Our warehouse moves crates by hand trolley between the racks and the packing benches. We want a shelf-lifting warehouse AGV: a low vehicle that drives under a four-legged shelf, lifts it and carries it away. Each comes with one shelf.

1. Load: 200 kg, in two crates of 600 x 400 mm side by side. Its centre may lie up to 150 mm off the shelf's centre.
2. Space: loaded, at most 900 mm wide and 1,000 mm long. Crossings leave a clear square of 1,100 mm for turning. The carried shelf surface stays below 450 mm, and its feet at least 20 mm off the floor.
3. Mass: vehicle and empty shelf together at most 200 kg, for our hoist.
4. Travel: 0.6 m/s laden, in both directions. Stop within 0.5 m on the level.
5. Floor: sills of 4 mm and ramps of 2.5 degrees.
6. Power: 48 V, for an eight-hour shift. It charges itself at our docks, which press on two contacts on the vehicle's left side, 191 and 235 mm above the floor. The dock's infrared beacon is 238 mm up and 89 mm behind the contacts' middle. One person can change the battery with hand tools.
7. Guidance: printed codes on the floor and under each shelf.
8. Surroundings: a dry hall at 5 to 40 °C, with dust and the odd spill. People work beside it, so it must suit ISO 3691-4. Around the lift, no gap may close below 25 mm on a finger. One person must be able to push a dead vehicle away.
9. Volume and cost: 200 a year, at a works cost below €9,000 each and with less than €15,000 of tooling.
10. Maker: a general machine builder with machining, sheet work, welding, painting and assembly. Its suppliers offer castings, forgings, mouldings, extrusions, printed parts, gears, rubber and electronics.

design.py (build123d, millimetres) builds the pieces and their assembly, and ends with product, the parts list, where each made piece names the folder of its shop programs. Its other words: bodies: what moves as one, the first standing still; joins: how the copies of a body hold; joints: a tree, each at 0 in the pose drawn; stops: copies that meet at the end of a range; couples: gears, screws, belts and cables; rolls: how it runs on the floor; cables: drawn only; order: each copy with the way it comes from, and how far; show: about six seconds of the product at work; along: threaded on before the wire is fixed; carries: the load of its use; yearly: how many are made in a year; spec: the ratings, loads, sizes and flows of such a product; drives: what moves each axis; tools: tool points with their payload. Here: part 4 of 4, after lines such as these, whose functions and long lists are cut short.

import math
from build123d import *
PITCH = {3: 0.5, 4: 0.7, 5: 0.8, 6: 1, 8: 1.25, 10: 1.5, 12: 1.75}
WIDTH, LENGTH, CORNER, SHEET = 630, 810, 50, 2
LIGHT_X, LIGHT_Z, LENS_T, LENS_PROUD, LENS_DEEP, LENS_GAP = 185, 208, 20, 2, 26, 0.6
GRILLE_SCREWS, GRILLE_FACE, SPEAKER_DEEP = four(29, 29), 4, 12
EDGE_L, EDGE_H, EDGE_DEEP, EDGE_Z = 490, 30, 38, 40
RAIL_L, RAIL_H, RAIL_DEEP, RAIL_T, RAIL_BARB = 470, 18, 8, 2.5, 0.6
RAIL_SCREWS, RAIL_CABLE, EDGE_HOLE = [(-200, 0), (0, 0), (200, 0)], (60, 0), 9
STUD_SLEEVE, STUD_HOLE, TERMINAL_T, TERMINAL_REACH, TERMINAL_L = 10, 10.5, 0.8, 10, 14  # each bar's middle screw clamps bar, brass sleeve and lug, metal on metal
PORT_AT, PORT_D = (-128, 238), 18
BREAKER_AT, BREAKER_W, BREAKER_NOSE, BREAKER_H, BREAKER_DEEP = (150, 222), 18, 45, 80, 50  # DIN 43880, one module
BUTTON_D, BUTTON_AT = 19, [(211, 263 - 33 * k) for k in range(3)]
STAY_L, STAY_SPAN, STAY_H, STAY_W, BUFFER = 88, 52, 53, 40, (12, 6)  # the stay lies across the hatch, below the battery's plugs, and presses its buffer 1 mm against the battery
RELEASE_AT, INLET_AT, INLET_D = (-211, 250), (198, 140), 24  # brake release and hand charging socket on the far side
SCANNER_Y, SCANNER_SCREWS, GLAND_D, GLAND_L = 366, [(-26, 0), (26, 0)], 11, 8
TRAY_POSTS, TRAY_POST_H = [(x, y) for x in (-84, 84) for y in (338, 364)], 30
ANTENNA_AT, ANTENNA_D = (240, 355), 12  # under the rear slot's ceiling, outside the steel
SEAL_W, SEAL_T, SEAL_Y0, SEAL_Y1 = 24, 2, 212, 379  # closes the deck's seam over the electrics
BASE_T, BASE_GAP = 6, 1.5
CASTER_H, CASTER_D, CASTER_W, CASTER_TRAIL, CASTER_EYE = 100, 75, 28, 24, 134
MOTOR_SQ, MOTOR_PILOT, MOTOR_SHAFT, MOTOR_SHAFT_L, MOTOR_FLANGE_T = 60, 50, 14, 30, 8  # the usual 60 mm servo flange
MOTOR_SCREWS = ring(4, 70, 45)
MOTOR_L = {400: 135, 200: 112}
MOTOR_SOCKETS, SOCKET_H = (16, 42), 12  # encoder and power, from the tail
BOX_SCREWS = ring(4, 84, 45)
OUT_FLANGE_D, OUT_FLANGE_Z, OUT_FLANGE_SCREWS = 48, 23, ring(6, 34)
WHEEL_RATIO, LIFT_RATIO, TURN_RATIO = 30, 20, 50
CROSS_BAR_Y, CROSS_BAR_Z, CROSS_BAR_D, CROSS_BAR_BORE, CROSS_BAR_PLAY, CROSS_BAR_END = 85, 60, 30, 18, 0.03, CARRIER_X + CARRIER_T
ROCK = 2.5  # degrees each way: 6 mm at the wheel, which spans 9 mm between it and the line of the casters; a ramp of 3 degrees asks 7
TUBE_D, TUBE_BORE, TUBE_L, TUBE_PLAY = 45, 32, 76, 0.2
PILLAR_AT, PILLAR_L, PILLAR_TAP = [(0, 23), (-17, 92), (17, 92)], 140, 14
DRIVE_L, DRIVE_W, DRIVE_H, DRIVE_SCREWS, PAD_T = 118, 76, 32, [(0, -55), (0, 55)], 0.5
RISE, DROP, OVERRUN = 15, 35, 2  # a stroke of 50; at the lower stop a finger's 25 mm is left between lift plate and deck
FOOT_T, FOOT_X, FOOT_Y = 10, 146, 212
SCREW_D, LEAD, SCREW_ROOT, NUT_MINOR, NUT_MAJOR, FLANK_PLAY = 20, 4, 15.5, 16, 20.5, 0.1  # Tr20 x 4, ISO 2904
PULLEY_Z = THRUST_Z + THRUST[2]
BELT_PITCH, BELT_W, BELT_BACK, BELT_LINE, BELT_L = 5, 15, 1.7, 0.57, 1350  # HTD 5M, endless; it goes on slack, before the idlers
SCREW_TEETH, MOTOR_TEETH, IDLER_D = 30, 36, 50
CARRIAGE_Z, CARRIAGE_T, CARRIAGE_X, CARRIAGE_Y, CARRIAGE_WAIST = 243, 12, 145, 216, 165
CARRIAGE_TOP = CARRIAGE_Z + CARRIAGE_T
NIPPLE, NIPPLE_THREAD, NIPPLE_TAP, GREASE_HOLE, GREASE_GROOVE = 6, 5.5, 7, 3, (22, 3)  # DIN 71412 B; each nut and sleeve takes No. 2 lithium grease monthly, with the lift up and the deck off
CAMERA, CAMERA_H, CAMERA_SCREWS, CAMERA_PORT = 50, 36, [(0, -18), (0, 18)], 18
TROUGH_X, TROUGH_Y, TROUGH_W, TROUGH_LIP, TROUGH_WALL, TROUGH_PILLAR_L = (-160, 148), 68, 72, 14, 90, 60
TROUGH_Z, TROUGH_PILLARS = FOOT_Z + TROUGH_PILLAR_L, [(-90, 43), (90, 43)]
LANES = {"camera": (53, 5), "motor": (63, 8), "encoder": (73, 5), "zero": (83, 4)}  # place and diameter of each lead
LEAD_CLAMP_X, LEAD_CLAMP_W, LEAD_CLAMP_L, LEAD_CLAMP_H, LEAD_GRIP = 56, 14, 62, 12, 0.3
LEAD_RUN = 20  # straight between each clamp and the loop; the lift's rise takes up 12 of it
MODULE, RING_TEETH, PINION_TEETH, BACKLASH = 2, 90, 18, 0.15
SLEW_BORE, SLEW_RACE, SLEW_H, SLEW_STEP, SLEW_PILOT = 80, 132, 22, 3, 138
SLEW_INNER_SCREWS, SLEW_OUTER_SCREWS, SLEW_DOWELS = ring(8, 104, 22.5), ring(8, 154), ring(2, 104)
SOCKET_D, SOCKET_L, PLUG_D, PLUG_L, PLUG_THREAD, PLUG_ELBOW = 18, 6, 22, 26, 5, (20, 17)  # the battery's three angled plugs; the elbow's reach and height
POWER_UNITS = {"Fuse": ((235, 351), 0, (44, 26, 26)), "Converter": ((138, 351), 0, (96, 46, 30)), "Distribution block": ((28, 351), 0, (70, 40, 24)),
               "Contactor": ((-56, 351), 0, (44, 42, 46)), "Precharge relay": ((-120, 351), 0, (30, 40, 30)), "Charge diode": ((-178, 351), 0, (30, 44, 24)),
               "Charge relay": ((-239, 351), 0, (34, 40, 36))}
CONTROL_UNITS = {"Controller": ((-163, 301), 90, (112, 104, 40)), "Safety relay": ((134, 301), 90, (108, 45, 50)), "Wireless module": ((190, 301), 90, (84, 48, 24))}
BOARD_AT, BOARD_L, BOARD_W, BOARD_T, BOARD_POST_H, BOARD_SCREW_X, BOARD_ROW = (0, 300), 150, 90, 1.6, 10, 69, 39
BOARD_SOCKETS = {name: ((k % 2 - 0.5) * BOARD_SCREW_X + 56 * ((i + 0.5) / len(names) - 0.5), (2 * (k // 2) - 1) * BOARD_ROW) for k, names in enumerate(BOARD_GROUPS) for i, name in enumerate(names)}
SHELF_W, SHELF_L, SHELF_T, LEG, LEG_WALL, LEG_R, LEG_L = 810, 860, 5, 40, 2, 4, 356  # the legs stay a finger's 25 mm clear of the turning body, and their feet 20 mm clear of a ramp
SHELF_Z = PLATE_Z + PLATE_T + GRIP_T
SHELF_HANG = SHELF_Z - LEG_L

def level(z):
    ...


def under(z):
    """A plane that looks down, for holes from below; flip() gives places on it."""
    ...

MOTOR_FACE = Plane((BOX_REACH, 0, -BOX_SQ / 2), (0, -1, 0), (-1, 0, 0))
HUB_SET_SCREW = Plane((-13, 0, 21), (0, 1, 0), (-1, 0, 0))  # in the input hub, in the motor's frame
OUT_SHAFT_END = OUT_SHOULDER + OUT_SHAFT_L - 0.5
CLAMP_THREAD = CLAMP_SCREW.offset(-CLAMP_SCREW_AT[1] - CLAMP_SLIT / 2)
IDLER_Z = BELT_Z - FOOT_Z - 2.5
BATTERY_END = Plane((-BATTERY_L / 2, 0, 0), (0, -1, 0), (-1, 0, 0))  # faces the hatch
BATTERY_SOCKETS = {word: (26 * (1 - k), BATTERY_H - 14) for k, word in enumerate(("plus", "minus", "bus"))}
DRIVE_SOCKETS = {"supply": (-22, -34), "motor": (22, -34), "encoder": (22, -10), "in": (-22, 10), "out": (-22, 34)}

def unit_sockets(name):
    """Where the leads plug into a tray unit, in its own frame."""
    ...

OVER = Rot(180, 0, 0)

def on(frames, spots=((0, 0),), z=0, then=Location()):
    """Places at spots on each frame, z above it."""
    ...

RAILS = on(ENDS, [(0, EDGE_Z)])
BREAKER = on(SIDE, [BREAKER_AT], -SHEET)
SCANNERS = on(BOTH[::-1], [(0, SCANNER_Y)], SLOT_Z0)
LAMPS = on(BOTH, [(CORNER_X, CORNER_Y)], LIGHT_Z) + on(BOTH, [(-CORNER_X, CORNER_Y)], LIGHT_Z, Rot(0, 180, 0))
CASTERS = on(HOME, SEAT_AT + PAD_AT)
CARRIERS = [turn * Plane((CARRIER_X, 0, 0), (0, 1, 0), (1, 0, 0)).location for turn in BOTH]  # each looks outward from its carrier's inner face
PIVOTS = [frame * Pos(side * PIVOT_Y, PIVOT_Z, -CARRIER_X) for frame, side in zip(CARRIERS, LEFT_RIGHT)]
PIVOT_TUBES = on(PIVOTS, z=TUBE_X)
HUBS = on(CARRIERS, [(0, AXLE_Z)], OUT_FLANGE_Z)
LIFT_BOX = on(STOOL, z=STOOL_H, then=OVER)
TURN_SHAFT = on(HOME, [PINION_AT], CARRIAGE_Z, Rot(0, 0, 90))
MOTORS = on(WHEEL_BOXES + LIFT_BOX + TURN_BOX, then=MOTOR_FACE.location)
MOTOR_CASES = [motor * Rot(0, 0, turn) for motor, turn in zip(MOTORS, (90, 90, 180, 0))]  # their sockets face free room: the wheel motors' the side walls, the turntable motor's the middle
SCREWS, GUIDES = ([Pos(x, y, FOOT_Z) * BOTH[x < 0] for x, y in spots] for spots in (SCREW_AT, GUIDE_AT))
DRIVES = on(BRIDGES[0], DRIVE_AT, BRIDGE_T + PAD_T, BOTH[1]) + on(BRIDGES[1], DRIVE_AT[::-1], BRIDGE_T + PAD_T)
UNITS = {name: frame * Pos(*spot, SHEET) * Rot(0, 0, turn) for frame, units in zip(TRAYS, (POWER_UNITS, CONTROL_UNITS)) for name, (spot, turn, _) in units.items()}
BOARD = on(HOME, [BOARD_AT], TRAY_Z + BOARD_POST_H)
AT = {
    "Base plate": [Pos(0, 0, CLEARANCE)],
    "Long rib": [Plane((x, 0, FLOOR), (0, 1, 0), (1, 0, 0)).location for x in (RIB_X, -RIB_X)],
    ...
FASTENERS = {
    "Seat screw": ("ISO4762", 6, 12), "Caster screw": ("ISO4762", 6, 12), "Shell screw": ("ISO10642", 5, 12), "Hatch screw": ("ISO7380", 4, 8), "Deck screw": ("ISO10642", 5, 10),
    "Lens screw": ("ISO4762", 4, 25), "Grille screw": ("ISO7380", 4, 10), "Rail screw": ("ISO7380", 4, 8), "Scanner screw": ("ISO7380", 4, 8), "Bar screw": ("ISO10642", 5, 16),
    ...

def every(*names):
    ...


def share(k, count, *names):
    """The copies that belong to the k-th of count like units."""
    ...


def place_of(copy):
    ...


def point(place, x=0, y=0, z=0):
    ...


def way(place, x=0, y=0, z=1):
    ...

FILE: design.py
def made(name, material, finish, **more):
    return {name: {"folder": name.lower().replace(" ", "_"), "material": material, "finish": finish, **more}}


def bought(names, title, finish=None, grams=None, material=None, **more):
    entry = {"bought": title, **({"finish": finish} if finish else {}), **({"grams": grams} if grams else {}), **({"material": material} if material else {}), **more}
    return {name: entry for name in names.split(", ")}


def tapped(plane, spots, d, depth, pitch=None, male=False):
    return [{"male": male, "d": d, "pitch": pitch or PITCH[d], "from": point(at), "to": point(at, z=-depth)} for at in on(plane, spots)]


def barrel(d, length, start=0):
    return tapped(level(start), [(0, 0)], d, length, 1, True)


def back_nut(d, height):
    return tapped(level(height), [(0, 0)], d, height, 1)


ORANGE, SHELF_STEEL = "#e04a28 paint", "#66705f paint"
S235, DC01, GALVANISED, ALUMINIUM = "mild steel S235", "steel DC01", "galvanised steel DX51D", "aluminium 6061-T6"
REDUCER_THREADS = tapped(level(0), BOX_SCREWS, 6, 16) + tapped(MOTOR_FACE.location * OVER, MOTOR_SCREWS, 5, 12)
REDUCERS = {name: f"right-angle gearbox, 75 mm cube, planetary input stage and spiral bevel output, {ratio}:1, 45 N m, for a 60 mm servo flange" for name, ratio in (("Wheel", WHEEL_RATIO), ("Lift", LIFT_RATIO), ("Turn", TURN_RATIO))}
SERVOS = {watts: f"servo motor 48 V {watts} W 3000 rpm, with encoder and 24 V spring-applied brake" for watts in MOTOR_L}
CASTER, SLEWING = "swivel caster, 75 mm polyurethane wheel, 100 mm high, 150 kg", "sealed four-point slewing bearing 80 x 184 x 25, outer ring toothed module 2, 90 teeth"
SCANNER, BUTTON, STOP = "infrared obstacle scanner 24 V 3 W, a slowing and two stopping outputs, field sets chosen by four inputs", "lit push button switch 19 mm 24 V", "emergency stop switch 22 mm, two opening contacts 24 V"
BREAKER_NAME, IDLER, THRUST_NAME = "DC circuit breaker switch 60 V 25 A, one pole", "belt idler 50 x 20 on ball bearings, stud M10", "thrust ball bearing 51103"

PIECES = {
    **made("Base plate", S235, "black paint"), **made("Long rib", S235, "black paint"), **made("Cross rib", S235, "black paint"), **made("Caster seat", S235, "zinc steel"),
    **{k: v for name in ("Shell wall", "Far panel", "Slot liner", "Arch lip", "Cable duct", "Hatch", "Hatch stay") for k, v in made(name, DC01, ORANGE).items()},
    **made("Stop box", DC01, ORANGE),
    **{k: v for name in ("Side ledge", "End ledge", "Shell lug", "Lens tab", "Hatch tab") for k, v in made(name, S235, ORANGE).items()},
    **made("Deck half", "aluminium 5052-H32", "#2c302e paint"), **made("Deck seal", "rubber NBR", "black rubber"), **made("Corner lens", "acrylic", "#d2ffe6 plastic"),
    **made("Grille", "PA12", "#56605c plastic"), **made("Breaker cradle", "PA12", "grey plastic"), **made("Edge rail", "aluminium 6063-T6", "aluminium"),
    **made("Contact insulator", "acetal (POM)", "#1f7a3c plastic"), **made("Contact bar", "brass C260", "#857a58 brass"),
    **made("Pivot axle", "hardened shaft steel", "steel"), **{k: v for name in ("Carrier", "Pivot tube", "Caster pad") for k, v in made(name, S235, "black paint").items()},
    **made("Cross bar", "hardened shaft steel", "steel"), **made("Pivot seat", ALUMINIUM, "aluminium"), **made("Cap plate", ALUMINIUM, "aluminium"), **made("Thermal pad", "silicone", "grey rubber"),
    **made("Hub", ALUMINIUM, "#59625a paint"), **made("Rim", ALUMINIUM, "#454c42 paint"), **made("Tread", "TPU", "#2a2e28 rubber"), **made("Hub cap", ALUMINIUM, "#303a3a paint"),
    **made("Lift foot", ALUMINIUM, "aluminium"), **made("Bearing block", ALUMINIUM, "aluminium"), **made("Lift screw", "steel C45", "steel"),
    **made("Lift nut", "phosphor bronze", "bronze"), **made("Guide sleeve", "phosphor bronze", "bronze"), **made("Guide rod", "hardened shaft steel", "steel"),
    **made("Stop tube", ALUMINIUM, "aluminium"), **made("Motor stool", S235, "zinc steel"), **made("Jack bar", S235, "zinc steel"), **made("Top beam", ALUMINIUM, "aluminium"),
    **made("Limit bracket", GALVANISED, "zinc steel"), **made("Camera bracket", GALVANISED, "zinc steel"), **made("Carriage", ALUMINIUM, "aluminium"),
    **made("Wiper ring", GALVANISED, "zinc steel"), **made("Column wiper", "rubber NBR", "black rubber"), **made("Cable trough", GALVANISED, "zinc steel"), **made("Lead clamp", "PA12", "grey plastic"),
    **made("Pinion", "case-hardening steel 16MnCr5", "steel"), **made("Turntable spacer", ALUMINIUM, "aluminium"), **made("Turntable ring", ALUMINIUM, "#4d554b paint"),
    **made("Column guard", DC01, "#151a14 paint"), **made("Guard lug", S235, "#151a14 paint"), **made("Lift plate", ALUMINIUM, "#262e25 paint"), **made("Grip pad", "rubber NBR", "black rubber"),
    **{k: v for name in ("Battery tray", "Battery clamp", "Power tray", "Control tray", "Service cover") for k, v in made(name, GALVANISED, "zinc steel").items()},
    **made("IO board", "FR4", "green plastic"),
    **{k: v for name in ("Shelf top", "Shelf leg", "Shelf gusset") for k, v in made(name, S235, SHELF_STEEL).items()},

    **{name: {"bought": f"{standard} {'' if standard == 'TAPPING' else 'M'}{d}x{length}"} for name, (standard, d, length) in FASTENERS.items()},
    **{name: {"bought": f"{FASTENERS[name][0]} M{FASTENERS[name][1]}x{FASTENERS[name][2]}", "finish": "blackened steel"} for name in ("Rim screw", "Hub cap screw", "Contact screw", "Deck screw", "Plate screw")},
    **bought("Bar screw", "ISO10642 M5x16", "stainless steel"), **bought("Terminal screw", "ISO10642 M5x20", "stainless steel"),
    **bought("Cable lug", "right-angle ring terminal M5 for 4 mm2", "zinc steel", 3, "copper"), **bought("Terminal sleeve", "brass spacer 5.3 x 10 x 10", "brass", 5, "brass"),
    **bought("Foot dowel, Slewing dowel", "ISO2338 6x16"), **bought("Grille insert", "INSERT M4x8"), **bought("Rail nut, Unit nut, Trough nut", "CLINCH M4"), **bought("Contact nut", "CLINCH M5"),
    **bought("Input set screw, Tube set screw", "ISO4026 M5x6"), **bought("Bar set screw", "ISO4026 M6x10"), **bought("Bar nut, Terminal nut", "ISO4032 M5"), **bought("Locknut", "ISO7040 M12"), **bought("Limit sensor nut, Zero sensor nut", "ISO4035 M8x1"),
    **bought("Tray standoff", f"STANDOFF M5x{TRAY_POST_H}"), **bought("Board standoff", f"STANDOFF M3x{BOARD_POST_H}"),
    **bought("Pivot washer", "wide washer 9 x 40 x 3", "zinc steel", 28, "steel"), **bought("Stool washer", "ISO7089 M6"), **bought("Shaft washer", "wide washer 5.3 x 25 x 1.5", "zinc steel", 6, "steel"),
    **bought("Foot bearing inner, Foot bearing outer", "BEARING 6002"), **bought("Top bearing inner, Top bearing outer", "BEARING 6001"),
    **bought("Thrust bearing seat", THRUST_NAME, "steel", 10, "steel"), **bought("Thrust bearing race", THRUST_NAME, "steel", 15, "steel"),
    **bought("Grommet", "cable grommet for a 20 mm hole in 2 mm sheet", "black rubber", 1.2, "rubber EPDM"),
    **bought("Edge grommet", "cable grommet for a 9 mm hole in 2 mm sheet", "black rubber", 0.5, "rubber EPDM"),
    **bought("Rib grommet", "cable grommet for a 20 mm hole in 6 mm plate", "black rubber", 1.8, "rubber EPDM"),
    **bought("Blind grommet", "blind grommet for a 12.5 mm hole in 2 mm sheet", "black rubber", 0.8, "rubber EPDM"),
    **bought("Pivot bush", "flanged plain bush 30 x 34 x 26, PTFE-lined bronze", "bronze", 48, "bronze"), **bought("Battery buffer", f"FOOT {BUFFER[0]}x{BUFFER[1]}"),
    **bought("Cap pillar", f"steel hex pillar M6 x {PILLAR_L}", "zinc steel", 93, "steel", threads=tapped(level(0), [(0, 0)], 6, BASE_T, male=True) + tapped(level(PILLAR_L), [(0, 0)], 6, PILLAR_TAP)),
    **bought("Trough pillar", f"steel hex pillar M6 x {TROUGH_PILLAR_L}", "zinc steel", 40, "steel", threads=tapped(level(0), [(0, 0)], 6, FOOT_T - 1, male=True) + tapped(level(TROUGH_PILLAR_L), [(0, 0)], 6, PILLAR_TAP)),
    **bought("Grease nipple", "grease nipple DIN 71412 B M6, 45 degrees", "zinc steel", 8, "steel", threads=barrel(NIPPLE, NIPPLE_THREAD)),
    **bought("Zero flag", "steel hex pillar M6 x 28", "zinc steel", 21, "steel", threads=tapped(level(0), [(0, 0)], 6, 10, male=True)),
    **bought("Screw pulley", "timing pulley HTD 5M, 30 teeth, clamping hub, bore 20", "aluminium", 110, "aluminium", threads=tapped(CLAMP_THREAD, [(0, 0)], 5, 12)),
    **bought("Motor pulley", "timing pulley HTD 5M, 36 teeth, bore 16", "aluminium", 125, "aluminium"),
    **bought("Belt", f"endless timing belt HTD {BELT_L}-5M-{BELT_W}, polyurethane with wound steel cords", "black rubber", 95, "TPU"),
    **bought("Idler stud", IDLER, "steel", 120, "steel", threads=tapped(level(0), [(0, 0)], 10, FOOT_T, male=True)), **bought("Idler roller", IDLER, "aluminium", 125, "aluminium"),
    **bought("Caster plate", CASTER, "zinc steel", 240, "steel"), **bought("Caster fork", CASTER, "zinc steel", 330, "steel"), **bought("Caster wheel", CASTER, "#2a2e28 plastic", 190, "polyurethane"),
    **bought("Slewing inner ring", SLEWING, "steel", 1350, "steel"), **bought("Slewing gear ring", SLEWING, "steel", 1850, "steel", threads=tapped(level(SLEW_STEP + SLEW_H), SLEW_OUTER_SCREWS, 8, SLEW_H)),
    **{k: v for name, title in REDUCERS.items() for k, v in {**bought(f"{name} reducer", title, "aluminium", 2400, "aluminium", threads=REDUCER_THREADS), **bought(f"{name} reducer input", title, "steel", 140, "steel", threads=tapped(HUB_SET_SCREW, [(0, 0)], 5, 6))}.items()},
    **bought("Wheel reducer output", REDUCERS["Wheel"], "steel", 850, "steel", threads=tapped(level(OUT_FLANGE_Z), OUT_FLANGE_SCREWS, 6, 10.8)),
    **{k: v for name in ("Lift", "Turn") for k, v in bought(f"{name} reducer output", REDUCERS[name], "steel", 800, "steel", threads=tapped(level(OUT_SHAFT_END), [(0, 0)], 5, 13)).items()},
    **bought("Motor 400 W", SERVOS[400], "black paint", 1300, "aluminium"), **bought("Rotor 400 W", SERVOS[400], "steel", 400, "steel"),
    **bought("Motor 200 W", SERVOS[200], "black paint", 1000, "aluminium"), **bought("Rotor 200 W", SERVOS[200], "steel", 280, "steel"),
    **bought("Servo drive", "servo drive 48 V, 12 A and 30 A peak, CANopen, with torque-off input, and a brake output with its own supply and release input", "#23262b paint", 300, "aluminium"),
    **bought("Battery", "LiFePO4 battery pack 48 V 20 Ah, with protection board and thermistor", "#27508c paint", 11000, "steel", threads=tapped(BATTERY_END.offset(SOCKET_L), BATTERY_SOCKETS.values(), SOCKET_D, SOCKET_L, 1, True)),
    **bought("Battery plug", "keyed angled plug 80 V 60 A, coupling ring M18 x 1", "black plastic", 25, "plastic", threads=back_nut(SOCKET_D, PLUG_THREAD)),
    **bought("Converter", "DC-DC converter 48 V to 24 V 150 W", "aluminium", 300, "aluminium"), **bought("Contactor", "DC contactor 80 V 100 A, 24 V coil, with mirror contact", "black plastic", 200, "plastic"),
    **bought("Fuse", "MIDI fuse 58 V 40 A in its holder", "black plastic", 60, "plastic"), **bought("Distribution block", "two-pole distribution terminal block 80 A", "grey plastic", 110, "plastic"),
    **bought("Precharge relay", "precharge relay module 48 V, 22 ohm, 24 V coil", "grey plastic", 60, "plastic"), **bought("Charge diode", "two-input ideal diode module 80 V 40 A", "aluminium", 60, "aluminium"),
    **bought("Charge relay", "two-pole DC relay 80 V 40 A, 48 V coil, with auxiliary contact", "black plastic", 110, "plastic"), **bought("Controller", "navigation controller with gyroscope, 24 V 12 W", "#3a3f46 paint", 550, "aluminium"),
    **bought("Safety relay", "configurable two-channel safety relay 24 V 3 W, with inputs for edges and scanners, monitored manual reset, and CAN", "yellow plastic", 300, "plastic"), **bought("Wireless module", "wireless LAN client 24 V 3 W", "#30507a paint", 140, "aluminium"),
    **bought("Scanner", SCANNER, "#0d0f10 plastic", 350, "plastic", threads=tapped(under(0), SCANNER_SCREWS, 4, 9)), **bought("Scanner lamp", SCANNER, "white plastic", material="plastic"),
    **bought("Camera", "code-reading camera 24 V 3 W with ring light", "black paint", 160, "aluminium", threads=tapped(under(0), CAMERA_SCREWS, 4, 10)),
    **bought("Limit sensor", "inductive sensor M8 x 36, 24 V, 2 mm range on all metals", "steel", 12, "steel", threads=barrel(8, 31)), **bought("Zero sensor", "inductive sensor M8 x 62, 24 V, 2 mm range", "steel", 18, "steel", threads=barrel(8, 57)),
    **bought("Docking sensor", "infrared docking sensor M18, 24 V", "#2a1410 plastic", 25, "plastic", threads=barrel(PORT_D, 24)),
    **bought("Antenna", "puck antenna 2.4 and 5 GHz, stud M12", "black plastic", 30, "plastic", threads=barrel(ANTENNA_D, 8)),
    **bought("Antenna nut", "panel nut M12 x 1", "steel", 4, "steel", threads=back_nut(ANTENNA_D, 4)),
    **bought("Docking sensor nut", "panel nut M18 x 1", "black plastic", 2, "plastic", threads=back_nut(PORT_D, 4)),
    **bought("Push button", BUTTON, "steel", 25, "steel", threads=barrel(BUTTON_D, 26)), **bought("Button nut", "panel nut M19 x 1", "steel", 4, "steel", threads=back_nut(BUTTON_D, 4)),
    **bought("Release switch", "key switch 19 mm 24 V 3 A, one closing and two opening contacts", "steel", 35, "steel", threads=barrel(BUTTON_D, 26)),
    **bought("Charge socket", "two-pole panel socket 80 V 30 A, M24, touch-proof", "black plastic", 30, "plastic", threads=barrel(INLET_D, 20)),
    **bought("Charge socket nut", "panel nut M24 x 1", "steel", 10, "steel", threads=back_nut(INLET_D, 5)),
    **bought("Start lamp", BUTTON, "#e4ffe4 plastic", 1, "plastic"), **bought("Halt lamp", BUTTON, "#ff4d70 plastic", 1, "plastic"), **bought("Reset lamp", BUTTON, "#fff2d8 plastic", 1, "plastic"),
    **bought("Stop button", STOP, "black plastic", 40, "plastic", threads=barrel(22, 28)), **bought("Stop mushroom", STOP, "#7c120e plastic", 15, "plastic"),
    **bought("Stop button nut", "panel nut M22 x 1", "steel", 8, "steel", threads=back_nut(22, 5)),
    **bought("Breaker", BREAKER_NAME, "#d8cfc6 plastic", 110, "plastic"), **bought("Breaker toggle", BREAKER_NAME, "#3a1410 plastic", 2, "plastic"),
    **bought("Light strip", "green LED strip 24 V 1.5 W", "#40ff9a plastic", 6, "plastic"), **bought("Speaker", "voice alarm speaker 24 V 3 W", "black plastic", 45, "plastic"),
    **bought("Safety edge", "pressure-sensitive safety edge switch 490 x 30, 24 V", "#0e0f0d rubber", 380, "rubber EPDM"), **bought("Hatch pull", "snap-in flush pull 90 x 22", "grey plastic", 14, "ABS"),
}

SIDES = ("left", "right")
BODIES = {"frame": ["Base plate-1"]}
for k, side in enumerate(SIDES):
    BODIES[f"{side} carrier"] = (share(k, 2, "Carrier", "Pivot tube", "Pivot bush", "Caster pad", "Wheel reducer", "Wheel reducer screw", "Motor 400 W")
                                 + share(k, 4, "Motor screw") + share(k + 2, 4, "Caster plate", "Caster screw"))
    BODIES[f"{side} wheel"] = share(k, 2, "Wheel reducer output", "Hub", "Hub screw", "Rim", "Tread", "Rim screw", "Hub cap", "Hub cap screw")
    BODIES[f"{side} rotor"] = [f"Rotor 400 W-{k + 1}", f"Wheel reducer input-{k + 1}", f"Input set screw-{k + 1}"]
for k in range(4):
    BODIES[f"caster fork {k + 1}"], BODIES[f"caster wheel {k + 1}"] = [f"Caster fork-{k + 1}"], [f"Caster wheel-{k + 1}"]
    BODIES[f"screw {k + 1}"] = share(k, 4, "Lift screw", "Screw pulley", "Pulley screw", "Locknut", "Foot bearing inner", "Thrust bearing race", "Top bearing inner")
BODIES |= {
    "idler 1": ["Idler roller-1"], "idler 2": ["Idler roller-2"],
    "lift pulley": ["Lift reducer output-1", "Motor pulley-1", "Shaft washer-1", "Shaft screw-1"],
    "lift rotor": ["Rotor 200 W-1", "Lift reducer input-1", "Input set screw-3"],
    "carriage": every("Carriage", "Lift nut", "Lift nut screw", "Guide sleeve", "Sleeve screw", "Turn reducer", "Turn reducer screw", "Slewing inner ring", "Slewing dowel", "Slewing screw",
                      "Zero sensor", "Zero sensor nut", "Column guard", "Guard lug", "Guard screw", "Shelf camera screw", "Grease nipple")
                + ["Camera-2", "Motor 200 W-2"] + share(3, 4, "Motor screw") + share(1, 2, "Lead clamp", "Lead clamp screw"),
    "pinion": ["Turn reducer output-1", "Pinion-1", "Shaft washer-2", "Shaft screw-2"],
    "turn rotor": ["Rotor 200 W-2", "Turn reducer input-1", "Input set screw-4"],
    "turntable": every("Slewing gear ring", "Turntable spacer", "Zero flag", "Turntable ring", "Ring screw", "Lift plate", "Plate screw", "Grip pad"),
    "shelf": every("Shelf top", "Shelf leg", "Shelf gusset"),
}


def joined(how, first, second):
    """Each copy of second to the copy of first that it belongs to."""
    first = every(first)
    return [[copy, first[k * len(first) // len(AT[second])], how] for k, copy in enumerate(every(second))]


JOINS = [
    # MIG fillets on the base, the rockers, the stool and the shelf, TIG stitches on the shell, the hatch and the guard
    *joined("weld", "Base plate", "Long rib"), *joined("weld", "Base plate", "Cross rib"), *[[a, b, "weld"] for a in every("Cross rib") for b in every("Long rib")],
    *[join for name in ("Far panel", "Slot liner", "End ledge", "Lens tab") for join in joined("weld", "Shell wall", name)], *joined("weld", "Far panel", "Hatch tab"),
    *[[f"{name}-{k + 1}", wall, "weld"] for name in ("Arch lip", "Stop box", "Side ledge", "Cable duct") for k, wall in enumerate(("Shell wall-1", "Far panel-1"))],
    *[[copy, "Far panel-1" if k in (2, 3) else "Shell wall-1", "weld"] for k, copy in enumerate(every("Shell lug"))],
    *joined("weld", "Carrier", "Pivot tube"), *joined("weld", "Carrier", "Caster pad"), *joined("weld", "Motor stool", "Jack bar"), *joined("weld", "Hatch", "Hatch stay"),
    *joined("weld", "Column guard", "Guard lug"), *joined("weld", "Shelf top", "Shelf leg"), *joined("weld", "Shelf top", "Shelf gusset"), *joined("weld", "Shelf leg", "Shelf gusset"),
    # self-clinching nuts and standoffs; their knurls and undercuts are left off
    *joined("press", "Shell wall", "Rail nut"), *joined("press", "Shell wall", "Contact nut"), *joined("press", "Slot liner", "Tray standoff"), *joined("press", "Control tray", "Board standoff"), *joined("press", "Cable trough", "Trough nut"),
    *[[copy, "Power tray-1" if k < 2 * len(POWER_UNITS) else "Control tray-1", "press"] for k, copy in enumerate(every("Unit nut"))],
    *joined("press", "Grille", "Grille insert"),  # knurled, and melted in with a hot tip
    *joined("press", "Base plate", "Foot dowel"), *joined("press", "Slewing inner ring", "Slewing dowel"), *joined("press", "Pivot tube", "Pivot bush"), *joined("clamp", "Lift screw", "Screw pulley"),
    *joined("press", "Pivot seat", "Pivot axle"), *joined("glue", "Wiper ring", "Column wiper"), *joined("press", "Top beam", "Top bearing outer"), *joined("press", "Lift screw", "Foot bearing inner"),
    *joined("glue", "Lift screw", "Top bearing inner"),  # low-strength retaining compound
    *joined("press", "Lift screw", "Thrust bearing race"), *[[copy, "Deck half-1", "glue"] for copy in every("Deck seal")], *joined("glue", "Hatch stay", "Battery buffer"),
    *joined("overmould", "Rim", "Tread"), *joined("glue", "Lift plate", "Grip pad"), *joined("glue", "Corner lens", "Light strip"), *joined("glue", "Grille", "Speaker"),
    *joined("snap", "Edge rail", "Safety edge"), *joined("snap", "Hatch", "Hatch pull"), ["Grommet-1", "Shell wall-1", "snap"], ["Grommet-2", "Control tray-1", "snap"],
    *joined("snap", "Shell wall", "Edge grommet"), ["Rib grommet-1", "Cross rib-2", "snap"], ["Blind grommet-1", "Slot liner-1", "snap"], ["Blind grommet-2", "Shell wall-1", "snap"],
]


def hinge(name, parent, place, axis=None):
    return {"name": name, "type": "hinge", "on": parent, "moves": name, "at": point(place), "axis": axis or way(place)}


Z_UP, Z_DOWN = [0, 0, 1], [0, 0, -1]
JOINTS = [
    *[{"name": f"{side} suspension", "type": "hinge", "on": "frame", "moves": f"{side} carrier", "at": point(PIVOT_TUBES[k], z=TUBE_L / 2), "axis": [1, 0, 0], "range": [-ROCK, ROCK], "holds_by": "load"} for k, side in enumerate(SIDES)],
    *[hinge(f"{side} wheel", f"{side} carrier", HUBS[k], [1, 0, 0]) for k, side in enumerate(SIDES)],
    *[hinge(f"{side} rotor", f"{side} carrier", MOTORS[k]) for k, side in enumerate(SIDES)],
    *[hinge(f"caster fork {k + 1}", body, CASTERS[k] * Pos(0, 0, CASTER_H - 10)) for k, body in enumerate(("frame", "frame", "left carrier", "right carrier"))],
    *[hinge(f"caster wheel {k + 1}", f"caster fork {k + 1}", AT["Caster wheel"][k]) for k in range(4)],
    # the range runs from stop to stop; the sensors end the working stroke 2 mm short of each
    {"name": "lift", "type": "slide", "on": "frame", "moves": "carriage", "at": [0, 0, CARRIAGE_Z], "axis": Z_UP, "range": [-DROP - OVERRUN, RISE + OVERRUN]},
    *[hinge(f"screw {k + 1}", "frame", SCREWS[k] * Pos(0, 0, PULLEY_Z)) for k in range(4)],
    *[hinge(f"idler {k + 1}", "frame", AT["Idler roller"][k] * Pos(0, 0, IDLER_Z)) for k in range(2)],
    hinge("lift pulley", "frame", LIFT_BOX[0], Z_UP), hinge("lift rotor", "frame", MOTORS[2]),
    hinge("turntable", "carriage", Pos(0, 0, CARRIAGE_TOP + SLEW_H / 2)), hinge("pinion", "carriage", TURN_SHAFT[0]), hinge("turn rotor", "carriage", MOTORS[3]),
    {"name": "shelf", "type": "slide", "on": "turntable", "moves": "shelf", "at": [0, 0, SHELF_Z], "axis": Z_UP, "range": [0, DROP - SHELF_HANG], "loose": True},
]

# each ratio is written from the joint back to its motor, though the power flows the other way
COUPLES = [
    *[{"follows": f"{side} rotor", "drive": f"{side} wheel", "ratio": WHEEL_RATIO * (1 - 2 * k), "between": [f"Wheel reducer input-{k + 1}", f"Wheel reducer output-{k + 1}"], "unit": True} for k, side in enumerate(SIDES)],
    *[{"follows": f"screw {k + 1}", "drive": "lift", "ratio": -360 / LEAD, "between": [f"Lift screw-{k + 1}", f"Lift nut-{k + 1}"]} for k in range(4)],
    {"follows": "lift pulley", "drive": "screw 1", "ratio": SCREW_TEETH / MOTOR_TEETH, "between": ["Motor pulley-1", "Screw pulley-1"], "belt": "Belt-1"},
    # the belt isn't crossed: the idlers run on its back, and so turn the other way
    *[{"follows": f"idler {k + 1}", "drive": "screw 1", "between": [f"Idler roller-{k + 1}", "Screw pulley-1"], "belt": "Belt-1", "crossed": True} for k in range(2)],
    {"follows": "lift rotor", "drive": "lift pulley", "ratio": LIFT_RATIO, "between": ["Lift reducer input-1", "Lift reducer output-1"], "unit": True},
    {"follows": "pinion", "drive": "turntable", "ratio": -RING_TEETH / PINION_TEETH, "between": ["Pinion-1", "Slewing gear ring-1"]},
    {"follows": "turn rotor", "drive": "pinion", "ratio": TURN_RATIO, "between": ["Turn reducer input-1", "Turn reducer output-1"], "unit": True},
]


# ================================================================ wiring
def socket(place, x=0, y=0, z=0, out=(0, 0, 1), body="frame"):
    """The body that carries it, where its cable starts, and the way that this leaves."""
    return body, Vector(point(place, x, y, z)), Vector(way(place, *out))


def behind(name, k, depth, body="frame"):
    return socket(AT[name][k], z=-depth, out=Z_DOWN, body=body)


MOTOR_SEATS = {"Left": (400, "left carrier"), "Right": (400, "right carrier"), "Lift": (200, "frame"), "Turn": (200, "carriage")}
SOCKETS = {
    **{f"{name} {word}": socket(UNITS[name], *spot, size[2]) for name, (_, _, size) in (POWER_UNITS | CONTROL_UNITS).items() for word, spot in unit_sockets(name).items()},
    **{f"Battery {word}": socket(place, 0, *PLUG_ELBOW, (0, 1, 0)) for word, place in zip(BATTERY_SOCKETS, AT["Battery plug"])},
    **{f"Board {word}": socket(BOARD[0], *spot, BOARD_T) for word, spot in BOARD_SOCKETS.items()},
    **{f"Drive {k + 1} {word}": socket(place, *spot, DRIVE_H) for k, place in enumerate(DRIVES) for word, spot in DRIVE_SOCKETS.items()},
    **{f"{name} {word}": socket(place, MOTOR_SQ / 2 + SOCKET_H, 0, s - MOTOR_L[watts], (1, 0, 0), body)
       for place, (name, (watts, body)) in zip(MOTOR_CASES, MOTOR_SEATS.items()) for word, s in zip(("encoder", "motor"), MOTOR_SOCKETS)},
    **{f"Breaker {word}": socket(BREAKER[0], 0, side * (BREAKER_H / 2 - 2), -28, (0, side, 0)) for word, side in (("in", 1), ("out", -1))},
    **{f"Bar {word}": socket(place, TERMINAL_REACH, 0, TERMINAL_L) for word, place in zip(("plus", "minus"), AT["Cable lug"])},
    **{f"{word} button": behind("Push button", k, 34) for k, word in enumerate(("Start", "Halt", "Reset"))},
    **{f"{word} stop": behind("Stop button", k, 36) for k, word in enumerate(("Left", "Right"))},
    **{f"{word} edge": socket(RAILS[k], *RAIL_CABLE, RAIL_DEEP, Z_DOWN) for k, word in enumerate(("Front", "Rear"))},
    **{f"{word} scanner": behind("Scanner", k, GLAND_L) for k, word in enumerate(("Front", "Rear"))},
    **{f"{word} limit": behind("Limit sensor", k, 36) for k, word in enumerate(("Upper", "Lower"))},
    **{f"Strip {k + 1}": socket(place, CORNER + LENS_PROUD - LENS_DEEP - 1, LENS_GAP, 0, (0, -1, 0)) for k, place in enumerate(LAMPS)},
    "Floor camera": behind("Camera", 0, 6), "Shelf camera": behind("Camera", 1, 6, "carriage"), "Zero sensor": behind("Zero sensor", 0, 62, "carriage"),
    "Docking sensor": behind("Docking sensor", 0, 32), "Speaker": behind("Speaker", 0, SPEAKER_DEEP), "Antenna": behind("Antenna", 0, 16),
    "Release switch": behind("Release switch", 0, 34), "Charge socket": behind("Charge socket", 0, 28),
}
CABLE_BEND = 3.5  # radius, in diameters


def cable(d, colour, start, end, route):
    """Each leg of the route runs to the coordinates that it names; a bare letter is that of the end's socket. The leg after ~ hangs free, as a loop between two bodies; that after ) is a half circle."""
    (body, here, out), (far_body, goal, _) = SOCKETS[start], SOCKETS[end]
    turns, bodies = [here], [body]
    for leg in route.split():
        if leg in "~)":
            body = far_body
            continue
        to = list(turns[-1])
        for word in leg.split(","):
            axis = "xyz".index(word[0])
            to[axis] = float(word[1:] or tuple(goal)[axis])
        turns.append(Vector(to) if turns[1:] else here + out * ((to[axis] - tuple(here)[axis]) / tuple(out)[axis]))
        bodies.append(body)
    turns.append(goal)
    ways = [(b - a).normalized() for a, b in zip(turns, turns[1:])]
    through = [(bodies[0], here, out)]
    for before, body, after, turn, following, a, b in zip(bodies, bodies[1:], bodies[2:] + [far_body], turns[1:], turns[2:], ways, ways[1:]):
        if before != after:  # an end of the loop
            through.append((body, turn, a if body == before else b))
            if body == before and ")" in route:
                through.append((after, turn + (a + b) * (following - turn).length / 2, b))
            continue
        back = CABLE_BEND * d * math.tan(math.radians(a.get_angle(b)) / 2)
        straight = back > 1 and (turn - a * back - through[-1][1]).length > 1
        through += [(body, turn - a * back, a)] * straight + [(body, turn + b * back, b)]
    through.append((far_body, goal, ways[-1]))
    return {"d": d, "finish": f"{colour} rubber", "through": [[body, [round(v, 2) for v in at], [round(v, 4) for v in along]] for body, at, along in through]}


def rolling(lane, entry):
    """The route of a lead from its entry under the carriage, through the upper clamp and the loop, to the far side of the lower clamp."""
    y, d = LANES[lane]
    return f"x{entry},y{y},z{CARRIAGE_Z - d / 2} x{LEAD_CLAMP_X + LEAD_CLAMP_W / 2 + LEAD_RUN} ) z{TROUGH_Z + SHEET + d / 2} x{TROUGH_X[0] + SHEET + d / 2}"


# Rails
#   48 V, 25 A: battery > 40 A fuse > 25 A breaker > contactor > distribution block > the four drives, each 12 A and 30 A peak. 6 mm2 singles, 2 x 2.5 mm2 to each drive.
#     The precharge relay first fills the drives' capacitors through 22 ohm (2.4 A) across the contactor, and then passes the stop circuit's 24 V on to its coil.
#   48 V, 20 A charging: both bars > two-pole charge relay > charge diode > fuse and distribution block. The dock's own voltage on the bars closes the relay, so that a flat
#     battery charges too; the diode keeps the battery off the bars if the relay welds. The hand socket feeds the diode's second input.
#   24 V, 6 A: converter, on 4 mm2 singles from between breaker and contactor > controller (and through it cameras, wireless and the drives' logic), board (2 A fuse),
#     and safety relay (and through it scanners, contactor and brakes).
#   3.3 V, 0.2 A: the board's own step-down converter.
# Motors: drive 1 left wheel, 2 lift, 3 right wheel, 4 turntable. Each has a cable for its encoder, and one for phases and brake: 4 x 1.5 + 2 x 0.5 mm2 at 400 W, 4 x 0.75 + 2 x 0.34 at 200 W.
# Bus: CAN and the logic's 24 V from the controller through drives 3, 4, 1 and 2; the safety relay's torque-off pair, brake supply and release line enter the same chain at drive 2.
# Stop circuit: both stop buttons, both safety edges and the two stopping outputs of each scanner feed the safety relay. Its contacts cut the torque-off pair, the brakes' 24 V
#   and the contactor, whose mirror contact must have closed before a reset. The reset button and its lamp are wired to the relay alone, which resets as the button is let go;
#   neither board nor bus can reset it. It also sets the scanners' fields (empty, laden, between the shelf's legs) as the controller asks.
# Brake release: the key switch opens the stop circuit and puts 24 V, from the battery or the hand socket, on the release line of both wheel brakes.
# Board inputs: limit, zero and docking sensors, start and halt buttons, the states of safety relay and charge relay.
# Board outputs: four light strips, the start and halt lamps, speaker.
# Each wheel motor's two leads hang in a loop beside it, which takes up the rocker's 16 mm each way, and are tied to the duct where they rise.
# Each cable ends in a keyed plug or a crimped lug, and is bundled and tied to trays, ducts, ribs or carriage; ties, and all plugs but the battery's, are left off
CABLES = [
    cable(10, "orange", "Left motor", "Drive 1 motor", "x279 z170 ~ x257,y-78,z170 z264 x,y"),
    cable(5, "green", "Left encoder", "Drive 1 encoder", "x279 z170 ~ x255,y-66,z170 z248 x,y"),
    cable(10, "orange", "Right motor", "Drive 3 motor", "x-279 z170 ~ x-257,y-78,z170 z258 y-10 x,y"),
    cable(5, "green", "Right encoder", "Drive 3 encoder", "x-279 z170 ~ x-255,y-66,z170 z240 y x"),
    cable(8, "orange", "Turn motor", "Drive 4 motor", f"x-10 {rolling('motor', 35)} z256 x,y"),
    cable(5, "green", "Turn encoder", "Drive 4 encoder", f"x-25 {rolling('encoder', 35)} z268 x,y"),
    cable(5, "blue", "Shelf camera", "Controller shelf", f"z224 x10,y53 {rolling('camera', 42)} z198 x-180,z250 y210 x,z271 y"),
    cable(4, "grey", "Zero sensor", "Board zero", f"z218 x22,y96 {rolling('zero', 42)} z258 x-205,y140 y232 x,z245 y"),
    cable(8, "orange", "Lift motor", "Drive 2 motor", "y152 x270 y240 z255 x,y"),
    cable(5, "green", "Lift encoder", "Drive 2 encoder", "y195 x262 z275 x,y"),
    cable(8, "black", "Distribution block 1", "Drive 1 supply", "z265 y-270 x305 y115 x y"),
    cable(8, "black", "Distribution block 3", "Drive 3 supply", "z285 y-260 x-245 y-115 x-305,z190 y z255 x"),
    cable(7, "black", "Distribution block 2", "Drive 2 supply", "z265 y-280 x305 z200 y115 x,z250 y"),
    cable(7, "black", "Distribution block 4", "Drive 4 supply", "z285 x0 y-215 x-200 y-120 x,y"),
    cable(6, "red", "Battery plus", "Fuse battery", "z285 x,y"),
    cable(6, "black", "Battery minus", "Distribution block battery", "z285 x y"),
    cable(6, "red", "Fuse breaker", "Breaker in", "z275 y-270 x235 y-105 x,z195 y80 z285 y"),
    cable(6, "red", "Breaker out", "Contactor in", "z160 y118 y92,z185 y-115 z285 y x"),
    cable(6, "red", "Contactor out", "Distribution block plus", "z270 x,y"),
    cable(5, "red", "Precharge relay bypass", "Contactor bypass", "z265 x,y"),
    cable(5, "red", "Bar plus", "Charge relay plus", "x270 z200 x,y-300 z260 y"),
    cable(5, "black", "Bar minus", "Charge relay minus", "x y,z275"),
    cable(8, "black", "Charge relay out", "Charge diode bars", "z270 x,y"),
    cable(8, "black", "Charge socket", "Charge diode socket", "x-240 x-170,y-220 x-10 z285 x y"),
    cable(5, "red", "Charge diode plus", "Fuse charge", "z285 y-395 x y"),
    cable(5, "black", "Charge diode minus", "Distribution block charge", "z250 x225 y-325 x35 y x"),
    cable(5, "red", "Contactor tap", "Converter plus", "z275 y-315 x y"),
    cable(5, "black", "Distribution block converter", "Converter minus", "z285 x,y"),
    cable(5, "black", "Converter controller", "Controller supply", "z285 x-295 y-75 z180 y220 x z265 y"),
    cable(5, "black", "Converter board", "Board supply", "z260 y-220 x-300 z198 y-70,x-282 y205 x-160,z240 y x"),
    cable(5, "black", "Converter safety", "Safety relay supply", "z265 y-260 x295 z180 y130 x255 z267 x185 y x"),
    cable(5, "violet", "Controller drives", "Drive 3 in", "z260 x,y"),
    cable(6, "violet", "Drive 3 out", "Drive 4 in", "z250 x-305 y x"),
    cable(6, "violet", "Drive 4 out", "Drive 1 in", "z282 y230 x200 y x"),
    cable(6, "violet", "Drive 1 out", "Drive 2 in", "z250 x180,y x"),
    cable(6, "yellow", "Safety relay drives", "Drive 2 out", "z280 x200 x,y"),
    cable(6, "yellow", "Front scanner", "Safety relay fore", "z50 y-316 z140 x294 y-160 x274,y-70,z194 y100 z274 x190 y x"),
    cable(6, "yellow", "Rear scanner", "Safety relay aft", "z52 x-92 y314 z285 y375 x y"),
    cable(4, "yellow", "Front edge", "Safety relay front", "y-380 z80 x300 y-315 z180 y125 z285 y x"),
    cable(4, "yellow", "Rear edge", "Safety relay rear", "y385 x-98,z52 y314 z270 y x"),
    cable(4, "yellow", "Left stop", "Safety relay left", "x205 y265,z280 x,y"),
    cable(4, "yellow", "Right stop", "Safety relay right", "x-85 y,z280 x"),
    cable(5, "yellow", "Release switch", "Safety relay release", "x-145 y280,z285 x y"),
    cable(4, "yellow", "Safety relay coil", "Precharge relay command", "z270 x195 y175 x305 z180 y-290 z265 x y"),
    cable(4, "yellow", "Precharge relay coil", "Contactor coil", "z265 y-395 x y"),
    cable(4, "yellow", "Safety relay board", "Board safety", "z270 x,y"),
    cable(4, "violet", "Controller safety", "Safety relay bus", "z275 x90 x,y"),
    cable(4, "violet", "Controller board", "Board bus", "z260 x,y"),
    cable(4, "violet", "Battery bus", "Controller battery", "z278 x-303 y-125,z180 y255 x,z260 y"),
    cable(5, "blue", "Floor camera", "Controller floor", "z138 y93 x-45,z105.5 x-155.5 z244 x-180,y140 y240 x,z263 y"),
    cable(5, "blue", "Controller wireless", "Wireless module link", "z275 y x"),
    cable(3, "black", "Antenna", "Wireless module antenna", "z240 x,y"),
    cable(4, "grey", "Upper limit", "Board upper", "y230 x,y"),
    cable(4, "grey", "Lower limit", "Board lower", "y230 x,z240 y"),
    cable(4, "grey", "Docking sensor", "Board dock", "x255 z190 x295 y90 x170 y210 x z230 y"),
    cable(4, "grey", "Start button", "Board start", "x190 x,y280 y,z230"),
    cable(4, "grey", "Halt button", "Board halt", "x160 y370 x,y"),
    cable(4, "grey", "Reset button", "Safety relay reset", "x225 y250,z215 z262 y x"),
    cable(4, "grey", "Speaker", "Board speaker", "y-380 z210 x-150 z260 y-215 x-290 z180 y215 x-155 z250 y x"),
    cable(4, "grey", "Charge relay state", "Board charge", "z255 y-305 z185 x295,y-210 y135 x255 y215 x z230 y"),
    cable(4, "white", "Strip 1", "Board strip 1", "y330 x245 y370 x z240 y"),
    cable(4, "white", "Strip 2", "Board strip 2", "y-330 z264 y-75 z185 y240 z230 x-105 x,y"),
    cable(4, "white", "Strip 3", "Board strip 3", "y310 x-260 y,z240 x"),
    cable(4, "white", "Strip 4", "Board strip 4", "y-330 y-265,z180 y100 z150 y230 z200 x y370 z230 y"),
]


def put(copies, direction=None, travel=None, **more):
    """Steps that bring copies in, each along its own z unless a direction is given; those that come the same way go together."""
    steps = {}
    for copy in every(copies) if isinstance(copies, str) else copies:
        name = copy.rpartition("-")[0]
        came = direction or ([-v for v in way(place_of(copy))] if more.get("behind") else way(place_of(copy)))
        length = travel or (FASTENERS[name][2] + 4 if name in FASTENERS else 30)
        steps.setdefault((tuple(came), length), []).append(copy)
    return [{"put": group, "from": list(came), "travel": length} for (came, length), group in steps.items()]


def first(*copies):
    return [{"put": list(copies)}]


def group(name, *steps):
    return [{"group": name, "steps": [step for some in steps for step in some]}]


def bring(name, direction, travel):
    return [{"put": [f"@{name}"], "from": direction, "travel": travel}]


def gearmotor(name, kind, k, motor):
    """The reducer with the motor plugged into it."""
    watts, number = 400 if motor < 2 else 200, motor % 2 + 1
    return group(name, first(*[f"{kind} reducer{part}-{k + 1}" for part in ("", " input", " output")]),
                 put([f"Motor {watts} W-{number}", f"Rotor {watts} W-{number}"], travel=40, behind=True), put(share(motor, 4, "Motor screw")), put(share(motor, 4, "Input set screw")))


def caster(k):
    return put(share(k, 4, "Caster plate", "Caster fork", "Caster wheel"), Z_DOWN, 90) + put(share(k, 4, "Caster screw"))


def drive_unit(k):
    """The rocker with its gearmotor and caster goes on to the axle, and then its wheel."""
    side, out, mine = SIDES[k], way(CARRIERS[k]), lambda *names: share(k, 2, *names)
    back = [-v for v in out]
    return [*gearmotor(f"{side} gearmotor", "Wheel", k, k),
            *group(f"{side} tyre", first(*mine("Rim")), [{"put": mine("Tread"), "in_place": "poured"}]),  # injected round the rim in its mould
            *group(f"{side} rocker", first(*mine("Carrier")), put(mine("Pivot tube"), back), put(mine("Caster pad"), Z_DOWN), put(mine("Pivot bush")), caster(k + 2),
                   bring(f"{side} gearmotor", back, 40), put(mine("Wheel reducer screw"))),
            *bring(f"{side} rocker", out, 170), *put(mine("Pivot washer")), *put(mine("Pivot screw")),
            *put(mine("Hub")), *put(mine("Hub screw")), *bring(f"{side} tyre", out, 50), *put(mine("Rim screw")), *put(mine("Hub cap")), *put(mine("Hub cap screw"))]


def beam_fittings(k):
    return put(share(k, 2, "Top bearing inner", "Top bearing outer"), Z_DOWN) + bring(f"wiper {k + 1}", Z_DOWN, 20) + put(share(k, 2, "Wiper screw"))


def inward(copies, travel=30):
    """Flat bars that are laid against the wall from inside."""
    return [step for copy in every(copies) for step in put([copy], way(place_of(copy), 0, -1, 0), travel)]


ORDER = [
    *first("Base plate-1"), *put("Long rib", Z_UP, 50), *put("Cross rib", Z_UP, 50), *put("Foot dowel"), *put("Rib grommet", travel=12),
    *[step for k in range(2) for step in group(f"caster {k + 1}", first(f"Caster seat-{k + 1}"), caster(k)) + bring(f"caster {k + 1}", Z_UP, 80)],
    *put("Seat screw"),

    *gearmotor("turn gearmotor", "Turn", 0, 3), *gearmotor("lift gearmotor", "Lift", 0, 2),
    *group("guard", first("Column guard-1"), put("Guard lug", Z_DOWN)),
    *[step for k in range(4) for step in group(f"sleeve {k + 1}", first(f"Guide sleeve-{k + 1}"), put([f"Grease nipple-{k + 5}"], travel=10))],
    *group("slewing bearing", first(*every("Slewing inner ring", "Slewing gear ring")), put("Slewing dowel")),
    *group("carriage", first("Carriage-1"), *[bring(f"sleeve {k + 1}", Z_DOWN, 30) for k in range(4)], put("Sleeve screw"), put(["Lead clamp-2"]), put(share(1, 2, "Lead clamp screw")),
           put(["Camera-2"]), put("Shelf camera screw"),
           bring("turn gearmotor", Z_DOWN, 50), put("Turn reducer screw"), bring("slewing bearing", Z_UP, 60), put("Slewing screw"),
           put("Pinion"), put(["Shaft washer-2"]), put(["Shaft screw-2"]), put("Zero sensor", travel=70), put("Zero sensor nut", travel=45), bring("guard", Z_UP, 60), put("Guard screw")),
    *group("lift drive", first("Motor stool-1"), put("Jack bar", [0, 1, 0]), bring("lift gearmotor", Z_UP, 50), put("Lift reducer screw"), put("Motor pulley", travel=65), put(["Shaft washer-1"]), put(["Shaft screw-1"])),
    *group("floor camera", first("Camera bracket-1"), put(["Camera-1"], travel=80), put("Floor camera screw")),
    # the 51103 comes apart: its housing washer is laid in the block, and its shaft washer is pressed on to the screw at the bench, with a sleeve behind it
    *[step for k in range(4) for step in
      group(f"block {k + 1}", first(f"Bearing block-{k + 1}"), put(share(k, 4, "Foot bearing inner", "Foot bearing outer"), Z_DOWN), put([f"Thrust bearing seat-{k + 1}"]))
      + group(f"screw {k + 1}", first(f"Lift screw-{k + 1}"), put([f"Screw pulley-{k + 1}"], Z_DOWN, 80), put([f"Thrust bearing race-{k + 1}"], Z_DOWN, 45))],
    *[step for k in range(2) for step in group(f"wiper {k + 1}", first(f"Wiper ring-{k + 1}"), put([f"Column wiper-{k + 1}"]))],
    *group("trough", first("Cable trough-1"), put("Trough nut"), put(["Lead clamp-1"]), put(share(0, 2, "Lead clamp screw"))),
    *group("rear beam", first("Top beam-1"), beam_fittings(0), put("Limit bracket", Z_DOWN), put("Limit bracket screw"),
           put(every("Limit sensor nut")[2:], [0, 1, 0]), put("Limit sensor", travel=45), put(every("Limit sensor nut")[:2])),
    *group("front beam", first("Top beam-2"), beam_fittings(1)),
    *group("lift", first("Lift foot-1"), *[bring(f"block {k + 1}", Z_UP, 20) for k in range(4)], put("Bearing block screw"), *[bring(f"screw {k + 1}", Z_UP, 50) for k in range(4)], put("Locknut"),
           bring("lift drive", Z_UP, 60), [{"put": ["Belt-1"], "in_place": "threaded"}], put(every("Idler stud", "Idler roller"), travel=70),
           put("Stool washer"), put(every("Stool screw")[2:]),  # run in loose: these two only guide the stool until the belt is tensioned
           put("Trough pillar"), bring("trough", Z_UP, 60), put("Trough screw"), put("Guide rod"), put("Guide foot screw"), put("Stop tube", travel=260), put("Tube set screw"),
           [{"put": [copy], "from": Z_UP, "travel": 70, "lead": LEAD, "at": point(place_of(copy))} for copy in every("Lift nut")], put(every("Grease nipple")[:4], travel=10),
           bring("carriage", Z_UP, 120), put("Lift nut screw"), bring("rear beam", Z_UP, 160), bring("front beam", Z_UP, 30), put("Guide top screw"), put("Pulley screw")),
    *bring("lift", Z_UP, 80), *put("Foot screw"), *put("Jack screw"), *put(every("Stool screw")[:2]),  # with the belt tensioned, all four are tightened
    *put("Service cover", Z_DOWN), *put("Cover screw"), *bring("floor camera", Z_DOWN, 100), *put("Camera bracket screw"),

    *put("Cross bar", travel=2 * CROSS_BAR_END),
    *[step for k, side in enumerate(SIDES) for step in group(f"{side} pivot", first(f"Pivot seat-{k + 1}"), put([f"Pivot axle-{k + 1}"], travel=50)) + bring(f"{side} pivot", way(PIVOTS[k]), 110)],
    *put("Pivot seat screw"), *put("Bar set screw"), *drive_unit(0), *drive_unit(1),
    *put("Cap pillar"), *put("Cap plate"), *put("Cap screw"), *put("Thermal pad"), *put("Servo drive"), *put("Drive screw"),
    *put("Battery tray"), *put("Battery clamp"), *put("Battery screw"), *put("Battery tray screw"),

    *group("grille", first("Grille-1"), put("Grille insert"), put("Speaker", behind=True)),
    *group("contacts", first("Contact insulator-1"), put("Contact bar"), put("Bar screw"), put("Bar nut")),
    *[step for k in range(4) for step in group(f"lamp {k + 1}", first(f"Corner lens-{k + 1}"), put([f"Light strip-{k + 1}"], way(LAMPS[k], 0, -1, 0)))],
    *group("shell", first("Shell wall-1"), put(["Slot liner-1"], [0, 1, 0], 100), put(["Slot liner-2"], [0, -1, 0], 100), put("Far panel", [-1, 0, 0]), put("Arch lip", behind=True), put("Stop box", behind=True),
           put("Hatch tab", behind=True), put(["Cable duct-1"], [-1, 0, 0]), put(["Cable duct-2"], [1, 0, 0]), inward("Shell lug"), inward("Lens tab"), inward("End ledge"), inward("Side ledge"),
           put("Rail nut"), put("Contact nut"), put("Tray standoff", behind=True), put(["Grommet-1", *every("Edge grommet", "Blind grommet")], travel=10),
           [{"put": ["Antenna-1"], "path": [[0, 0, -18], [0, 90, 0]]}], put("Antenna nut", travel=20),
           *[bring(f"lamp {k + 1}", way(LAMPS[k], 0, 1, 0), 60) for k in range(4)], put("Lens screw"),
           bring("grille", [0, -1, 0], 20), put("Grille screw", travel=120), bring("contacts", [1, 0, 0], 30), put("Contact screw"),
           put("Terminal screw"), put("Terminal sleeve"), put("Cable lug"), put("Terminal nut"), put("Edge rail"), put("Rail screw"), put("Safety edge"),
           [{"put": share(k, 2, "Scanner", "Scanner lamp"), "path": [[0, 0, GLAND_L + 1], way(SCANNERS[k], 0, 90, 0)]} for k in range(2)], put("Scanner screw"),
           put("Docking sensor", travel=40), put("Docking sensor nut", travel=40), put(every("Push button", "Start lamp", "Halt lamp", "Reset lamp", "Release switch"), travel=40), put("Button nut", travel=40),
           put("Charge socket", travel=40), put("Charge socket nut", travel=40),
           put(every("Stop button", "Stop mushroom"), travel=90), put("Stop button nut", travel=45), put(every("Breaker", "Breaker toggle"), behind=True), put("Breaker cradle", travel=60, behind=True), put("Cradle screw")),
    *bring("shell", Z_UP, 330), *put("Shell screw"),

    *group("power tray", first("Power tray-1"), put(every("Unit nut")[:2 * len(POWER_UNITS)]), put(every(*POWER_UNITS)), put(every("Unit screw")[:2 * len(POWER_UNITS)])),
    *group("control tray", first("Control tray-1"), put("Board standoff", behind=True), put(every("Unit nut")[2 * len(POWER_UNITS):]), put(["Grommet-2"], travel=10), put(every(*CONTROL_UNITS)), put(every("Unit screw")[2 * len(POWER_UNITS):]), put("IO board"), put("Board screw")),
    *bring("power tray", Z_UP, 130), *bring("control tray", Z_UP, 130), *put("Tray screw"),
    *put("Battery", [-1, 0, 0], 560), {"put": every("Battery plug"), "path": [[-PLUG_THREAD - 2, 0, 0], [0, 0, 70]]},
    *group("hatch", first("Hatch-1"), put("Hatch stay"), put("Battery buffer", behind=True), put("Hatch pull")), *bring("hatch", [-1, 0, 0], 70), *put("Hatch screw"),

    *group("spacer", first("Turntable spacer-1"), put("Zero flag")), *bring("spacer", Z_UP, 60), *put("Turntable ring"), *put("Ring screw"),
    *group("deck", first("Deck half-1"), put("Deck seal", Z_DOWN)), {"put": ["@deck"], "path": [[0, 0, SEAL_T + 1], [340, 0, 0]]}, *put(["Deck half-2"], [-1, 0, 0], 330), *put("Deck screw"), *put("Lift plate"), *put("Plate screw"), *put("Grip pad"),
    *group("shelf", first("Shelf top-1"), put("Shelf leg", Z_DOWN), put("Shelf gusset", Z_DOWN)), *bring("shelf", Z_UP, 370),
]

product = {
    "name": "Shelf-lifting warehouse AGV",
    "yearly": 200,
    "pieces": PIECES,
    "bodies": BODIES,
    "joins": JOINS,
    "joints": JOINTS,
    "couples": COUPLES,
    "stops": [
        *[{"joint": f"{side} suspension", "at": angle, "between": [f"Carrier-{k + 1}", "Cross bar-1"]} for k, side in enumerate(SIDES) for angle in (-ROCK, ROCK)],
        {"joint": "lift", "at": RISE + OVERRUN, "between": ["Guide sleeve-1", "Top beam-1"]},
        {"joint": "lift", "at": -DROP - OVERRUN, "between": ["Guide sleeve-1", "Stop tube-1"]},
    ],
    "drives": [
        # 1.27 N m x 30 x 0.9; 3000 rpm gives 0.84 m/s
        *[{"joint": f"{side} wheel", "by": [f"Motor 400 W-{k + 1}", f"Rotor 400 W-{k + 1}"], "rated": 34, "peak": 68, "speed": 600, "brake": True} for k, side in enumerate(SIDES)],
        # 0.64 N m x 20 x 0.9 x 30 / 36 = 9.6 N m for screws that ask 7.3 at 35% efficiency; the belt pulls 305 N, at the peak 460 of the 660 that its teeth bear; 180 rpm gives 12 mm/s
        {"joint": "lift", "by": ["Motor 200 W-1", "Rotor 200 W-1"], "rated": 4000, "peak": 6000, "speed": 12, "brake": True},
        # 0.64 N m x 250 x 0.85 = 136 N m, held to what the pinion bears
        {"joint": "turntable", "by": ["Motor 200 W-2", "Rotor 200 W-2"], "rated": 100, "peak": 200, "speed": 48, "brake": True},
    ],
    "tools": [{"on": "Lift plate-1", "at": [0, 0, SHELF_Z], "payload_kg": 200}],
    "rolls": {"along": [0, -1, 0], "wheels": [[f"{side} wheel", f"Tread-{k + 1}"] for k, side in enumerate(SIDES)] + [[f"caster wheel {k + 1}", f"Caster wheel-{k + 1}"] for k in range(4)]},
    "carries": [{"on": every("Grip pad"), "newtons": 2000}],
    "cables": CABLES,
    "order": ORDER,
    "show": [
        {"light": True, "seconds": 0.3},
        {"move": {"roll": 400}, "seconds": 1.5},
        {"move": {"turntable": 180}, "seconds": 2},
        {"move": {"lift": -SHELF_HANG}, "seconds": 0.5},
        {"move": {"lift": -DROP, "shelf": DROP - SHELF_HANG}, "seconds": 0.5},
        {"move": {"lift": -SHELF_HANG, "shelf": 0}, "seconds": 0.5},
        {"move": {"lift": RISE}, "seconds": 0.9},
        {"move": {"roll": 0}, "seconds": 1.2},
    ],
    "spec": {"grams": 150000, "size": [SHELF_W, LENGTH + 2 * EDGE_DEEP, SHELF_Z + SHELF_T], "volts": 48, "run_hours": 8},
}
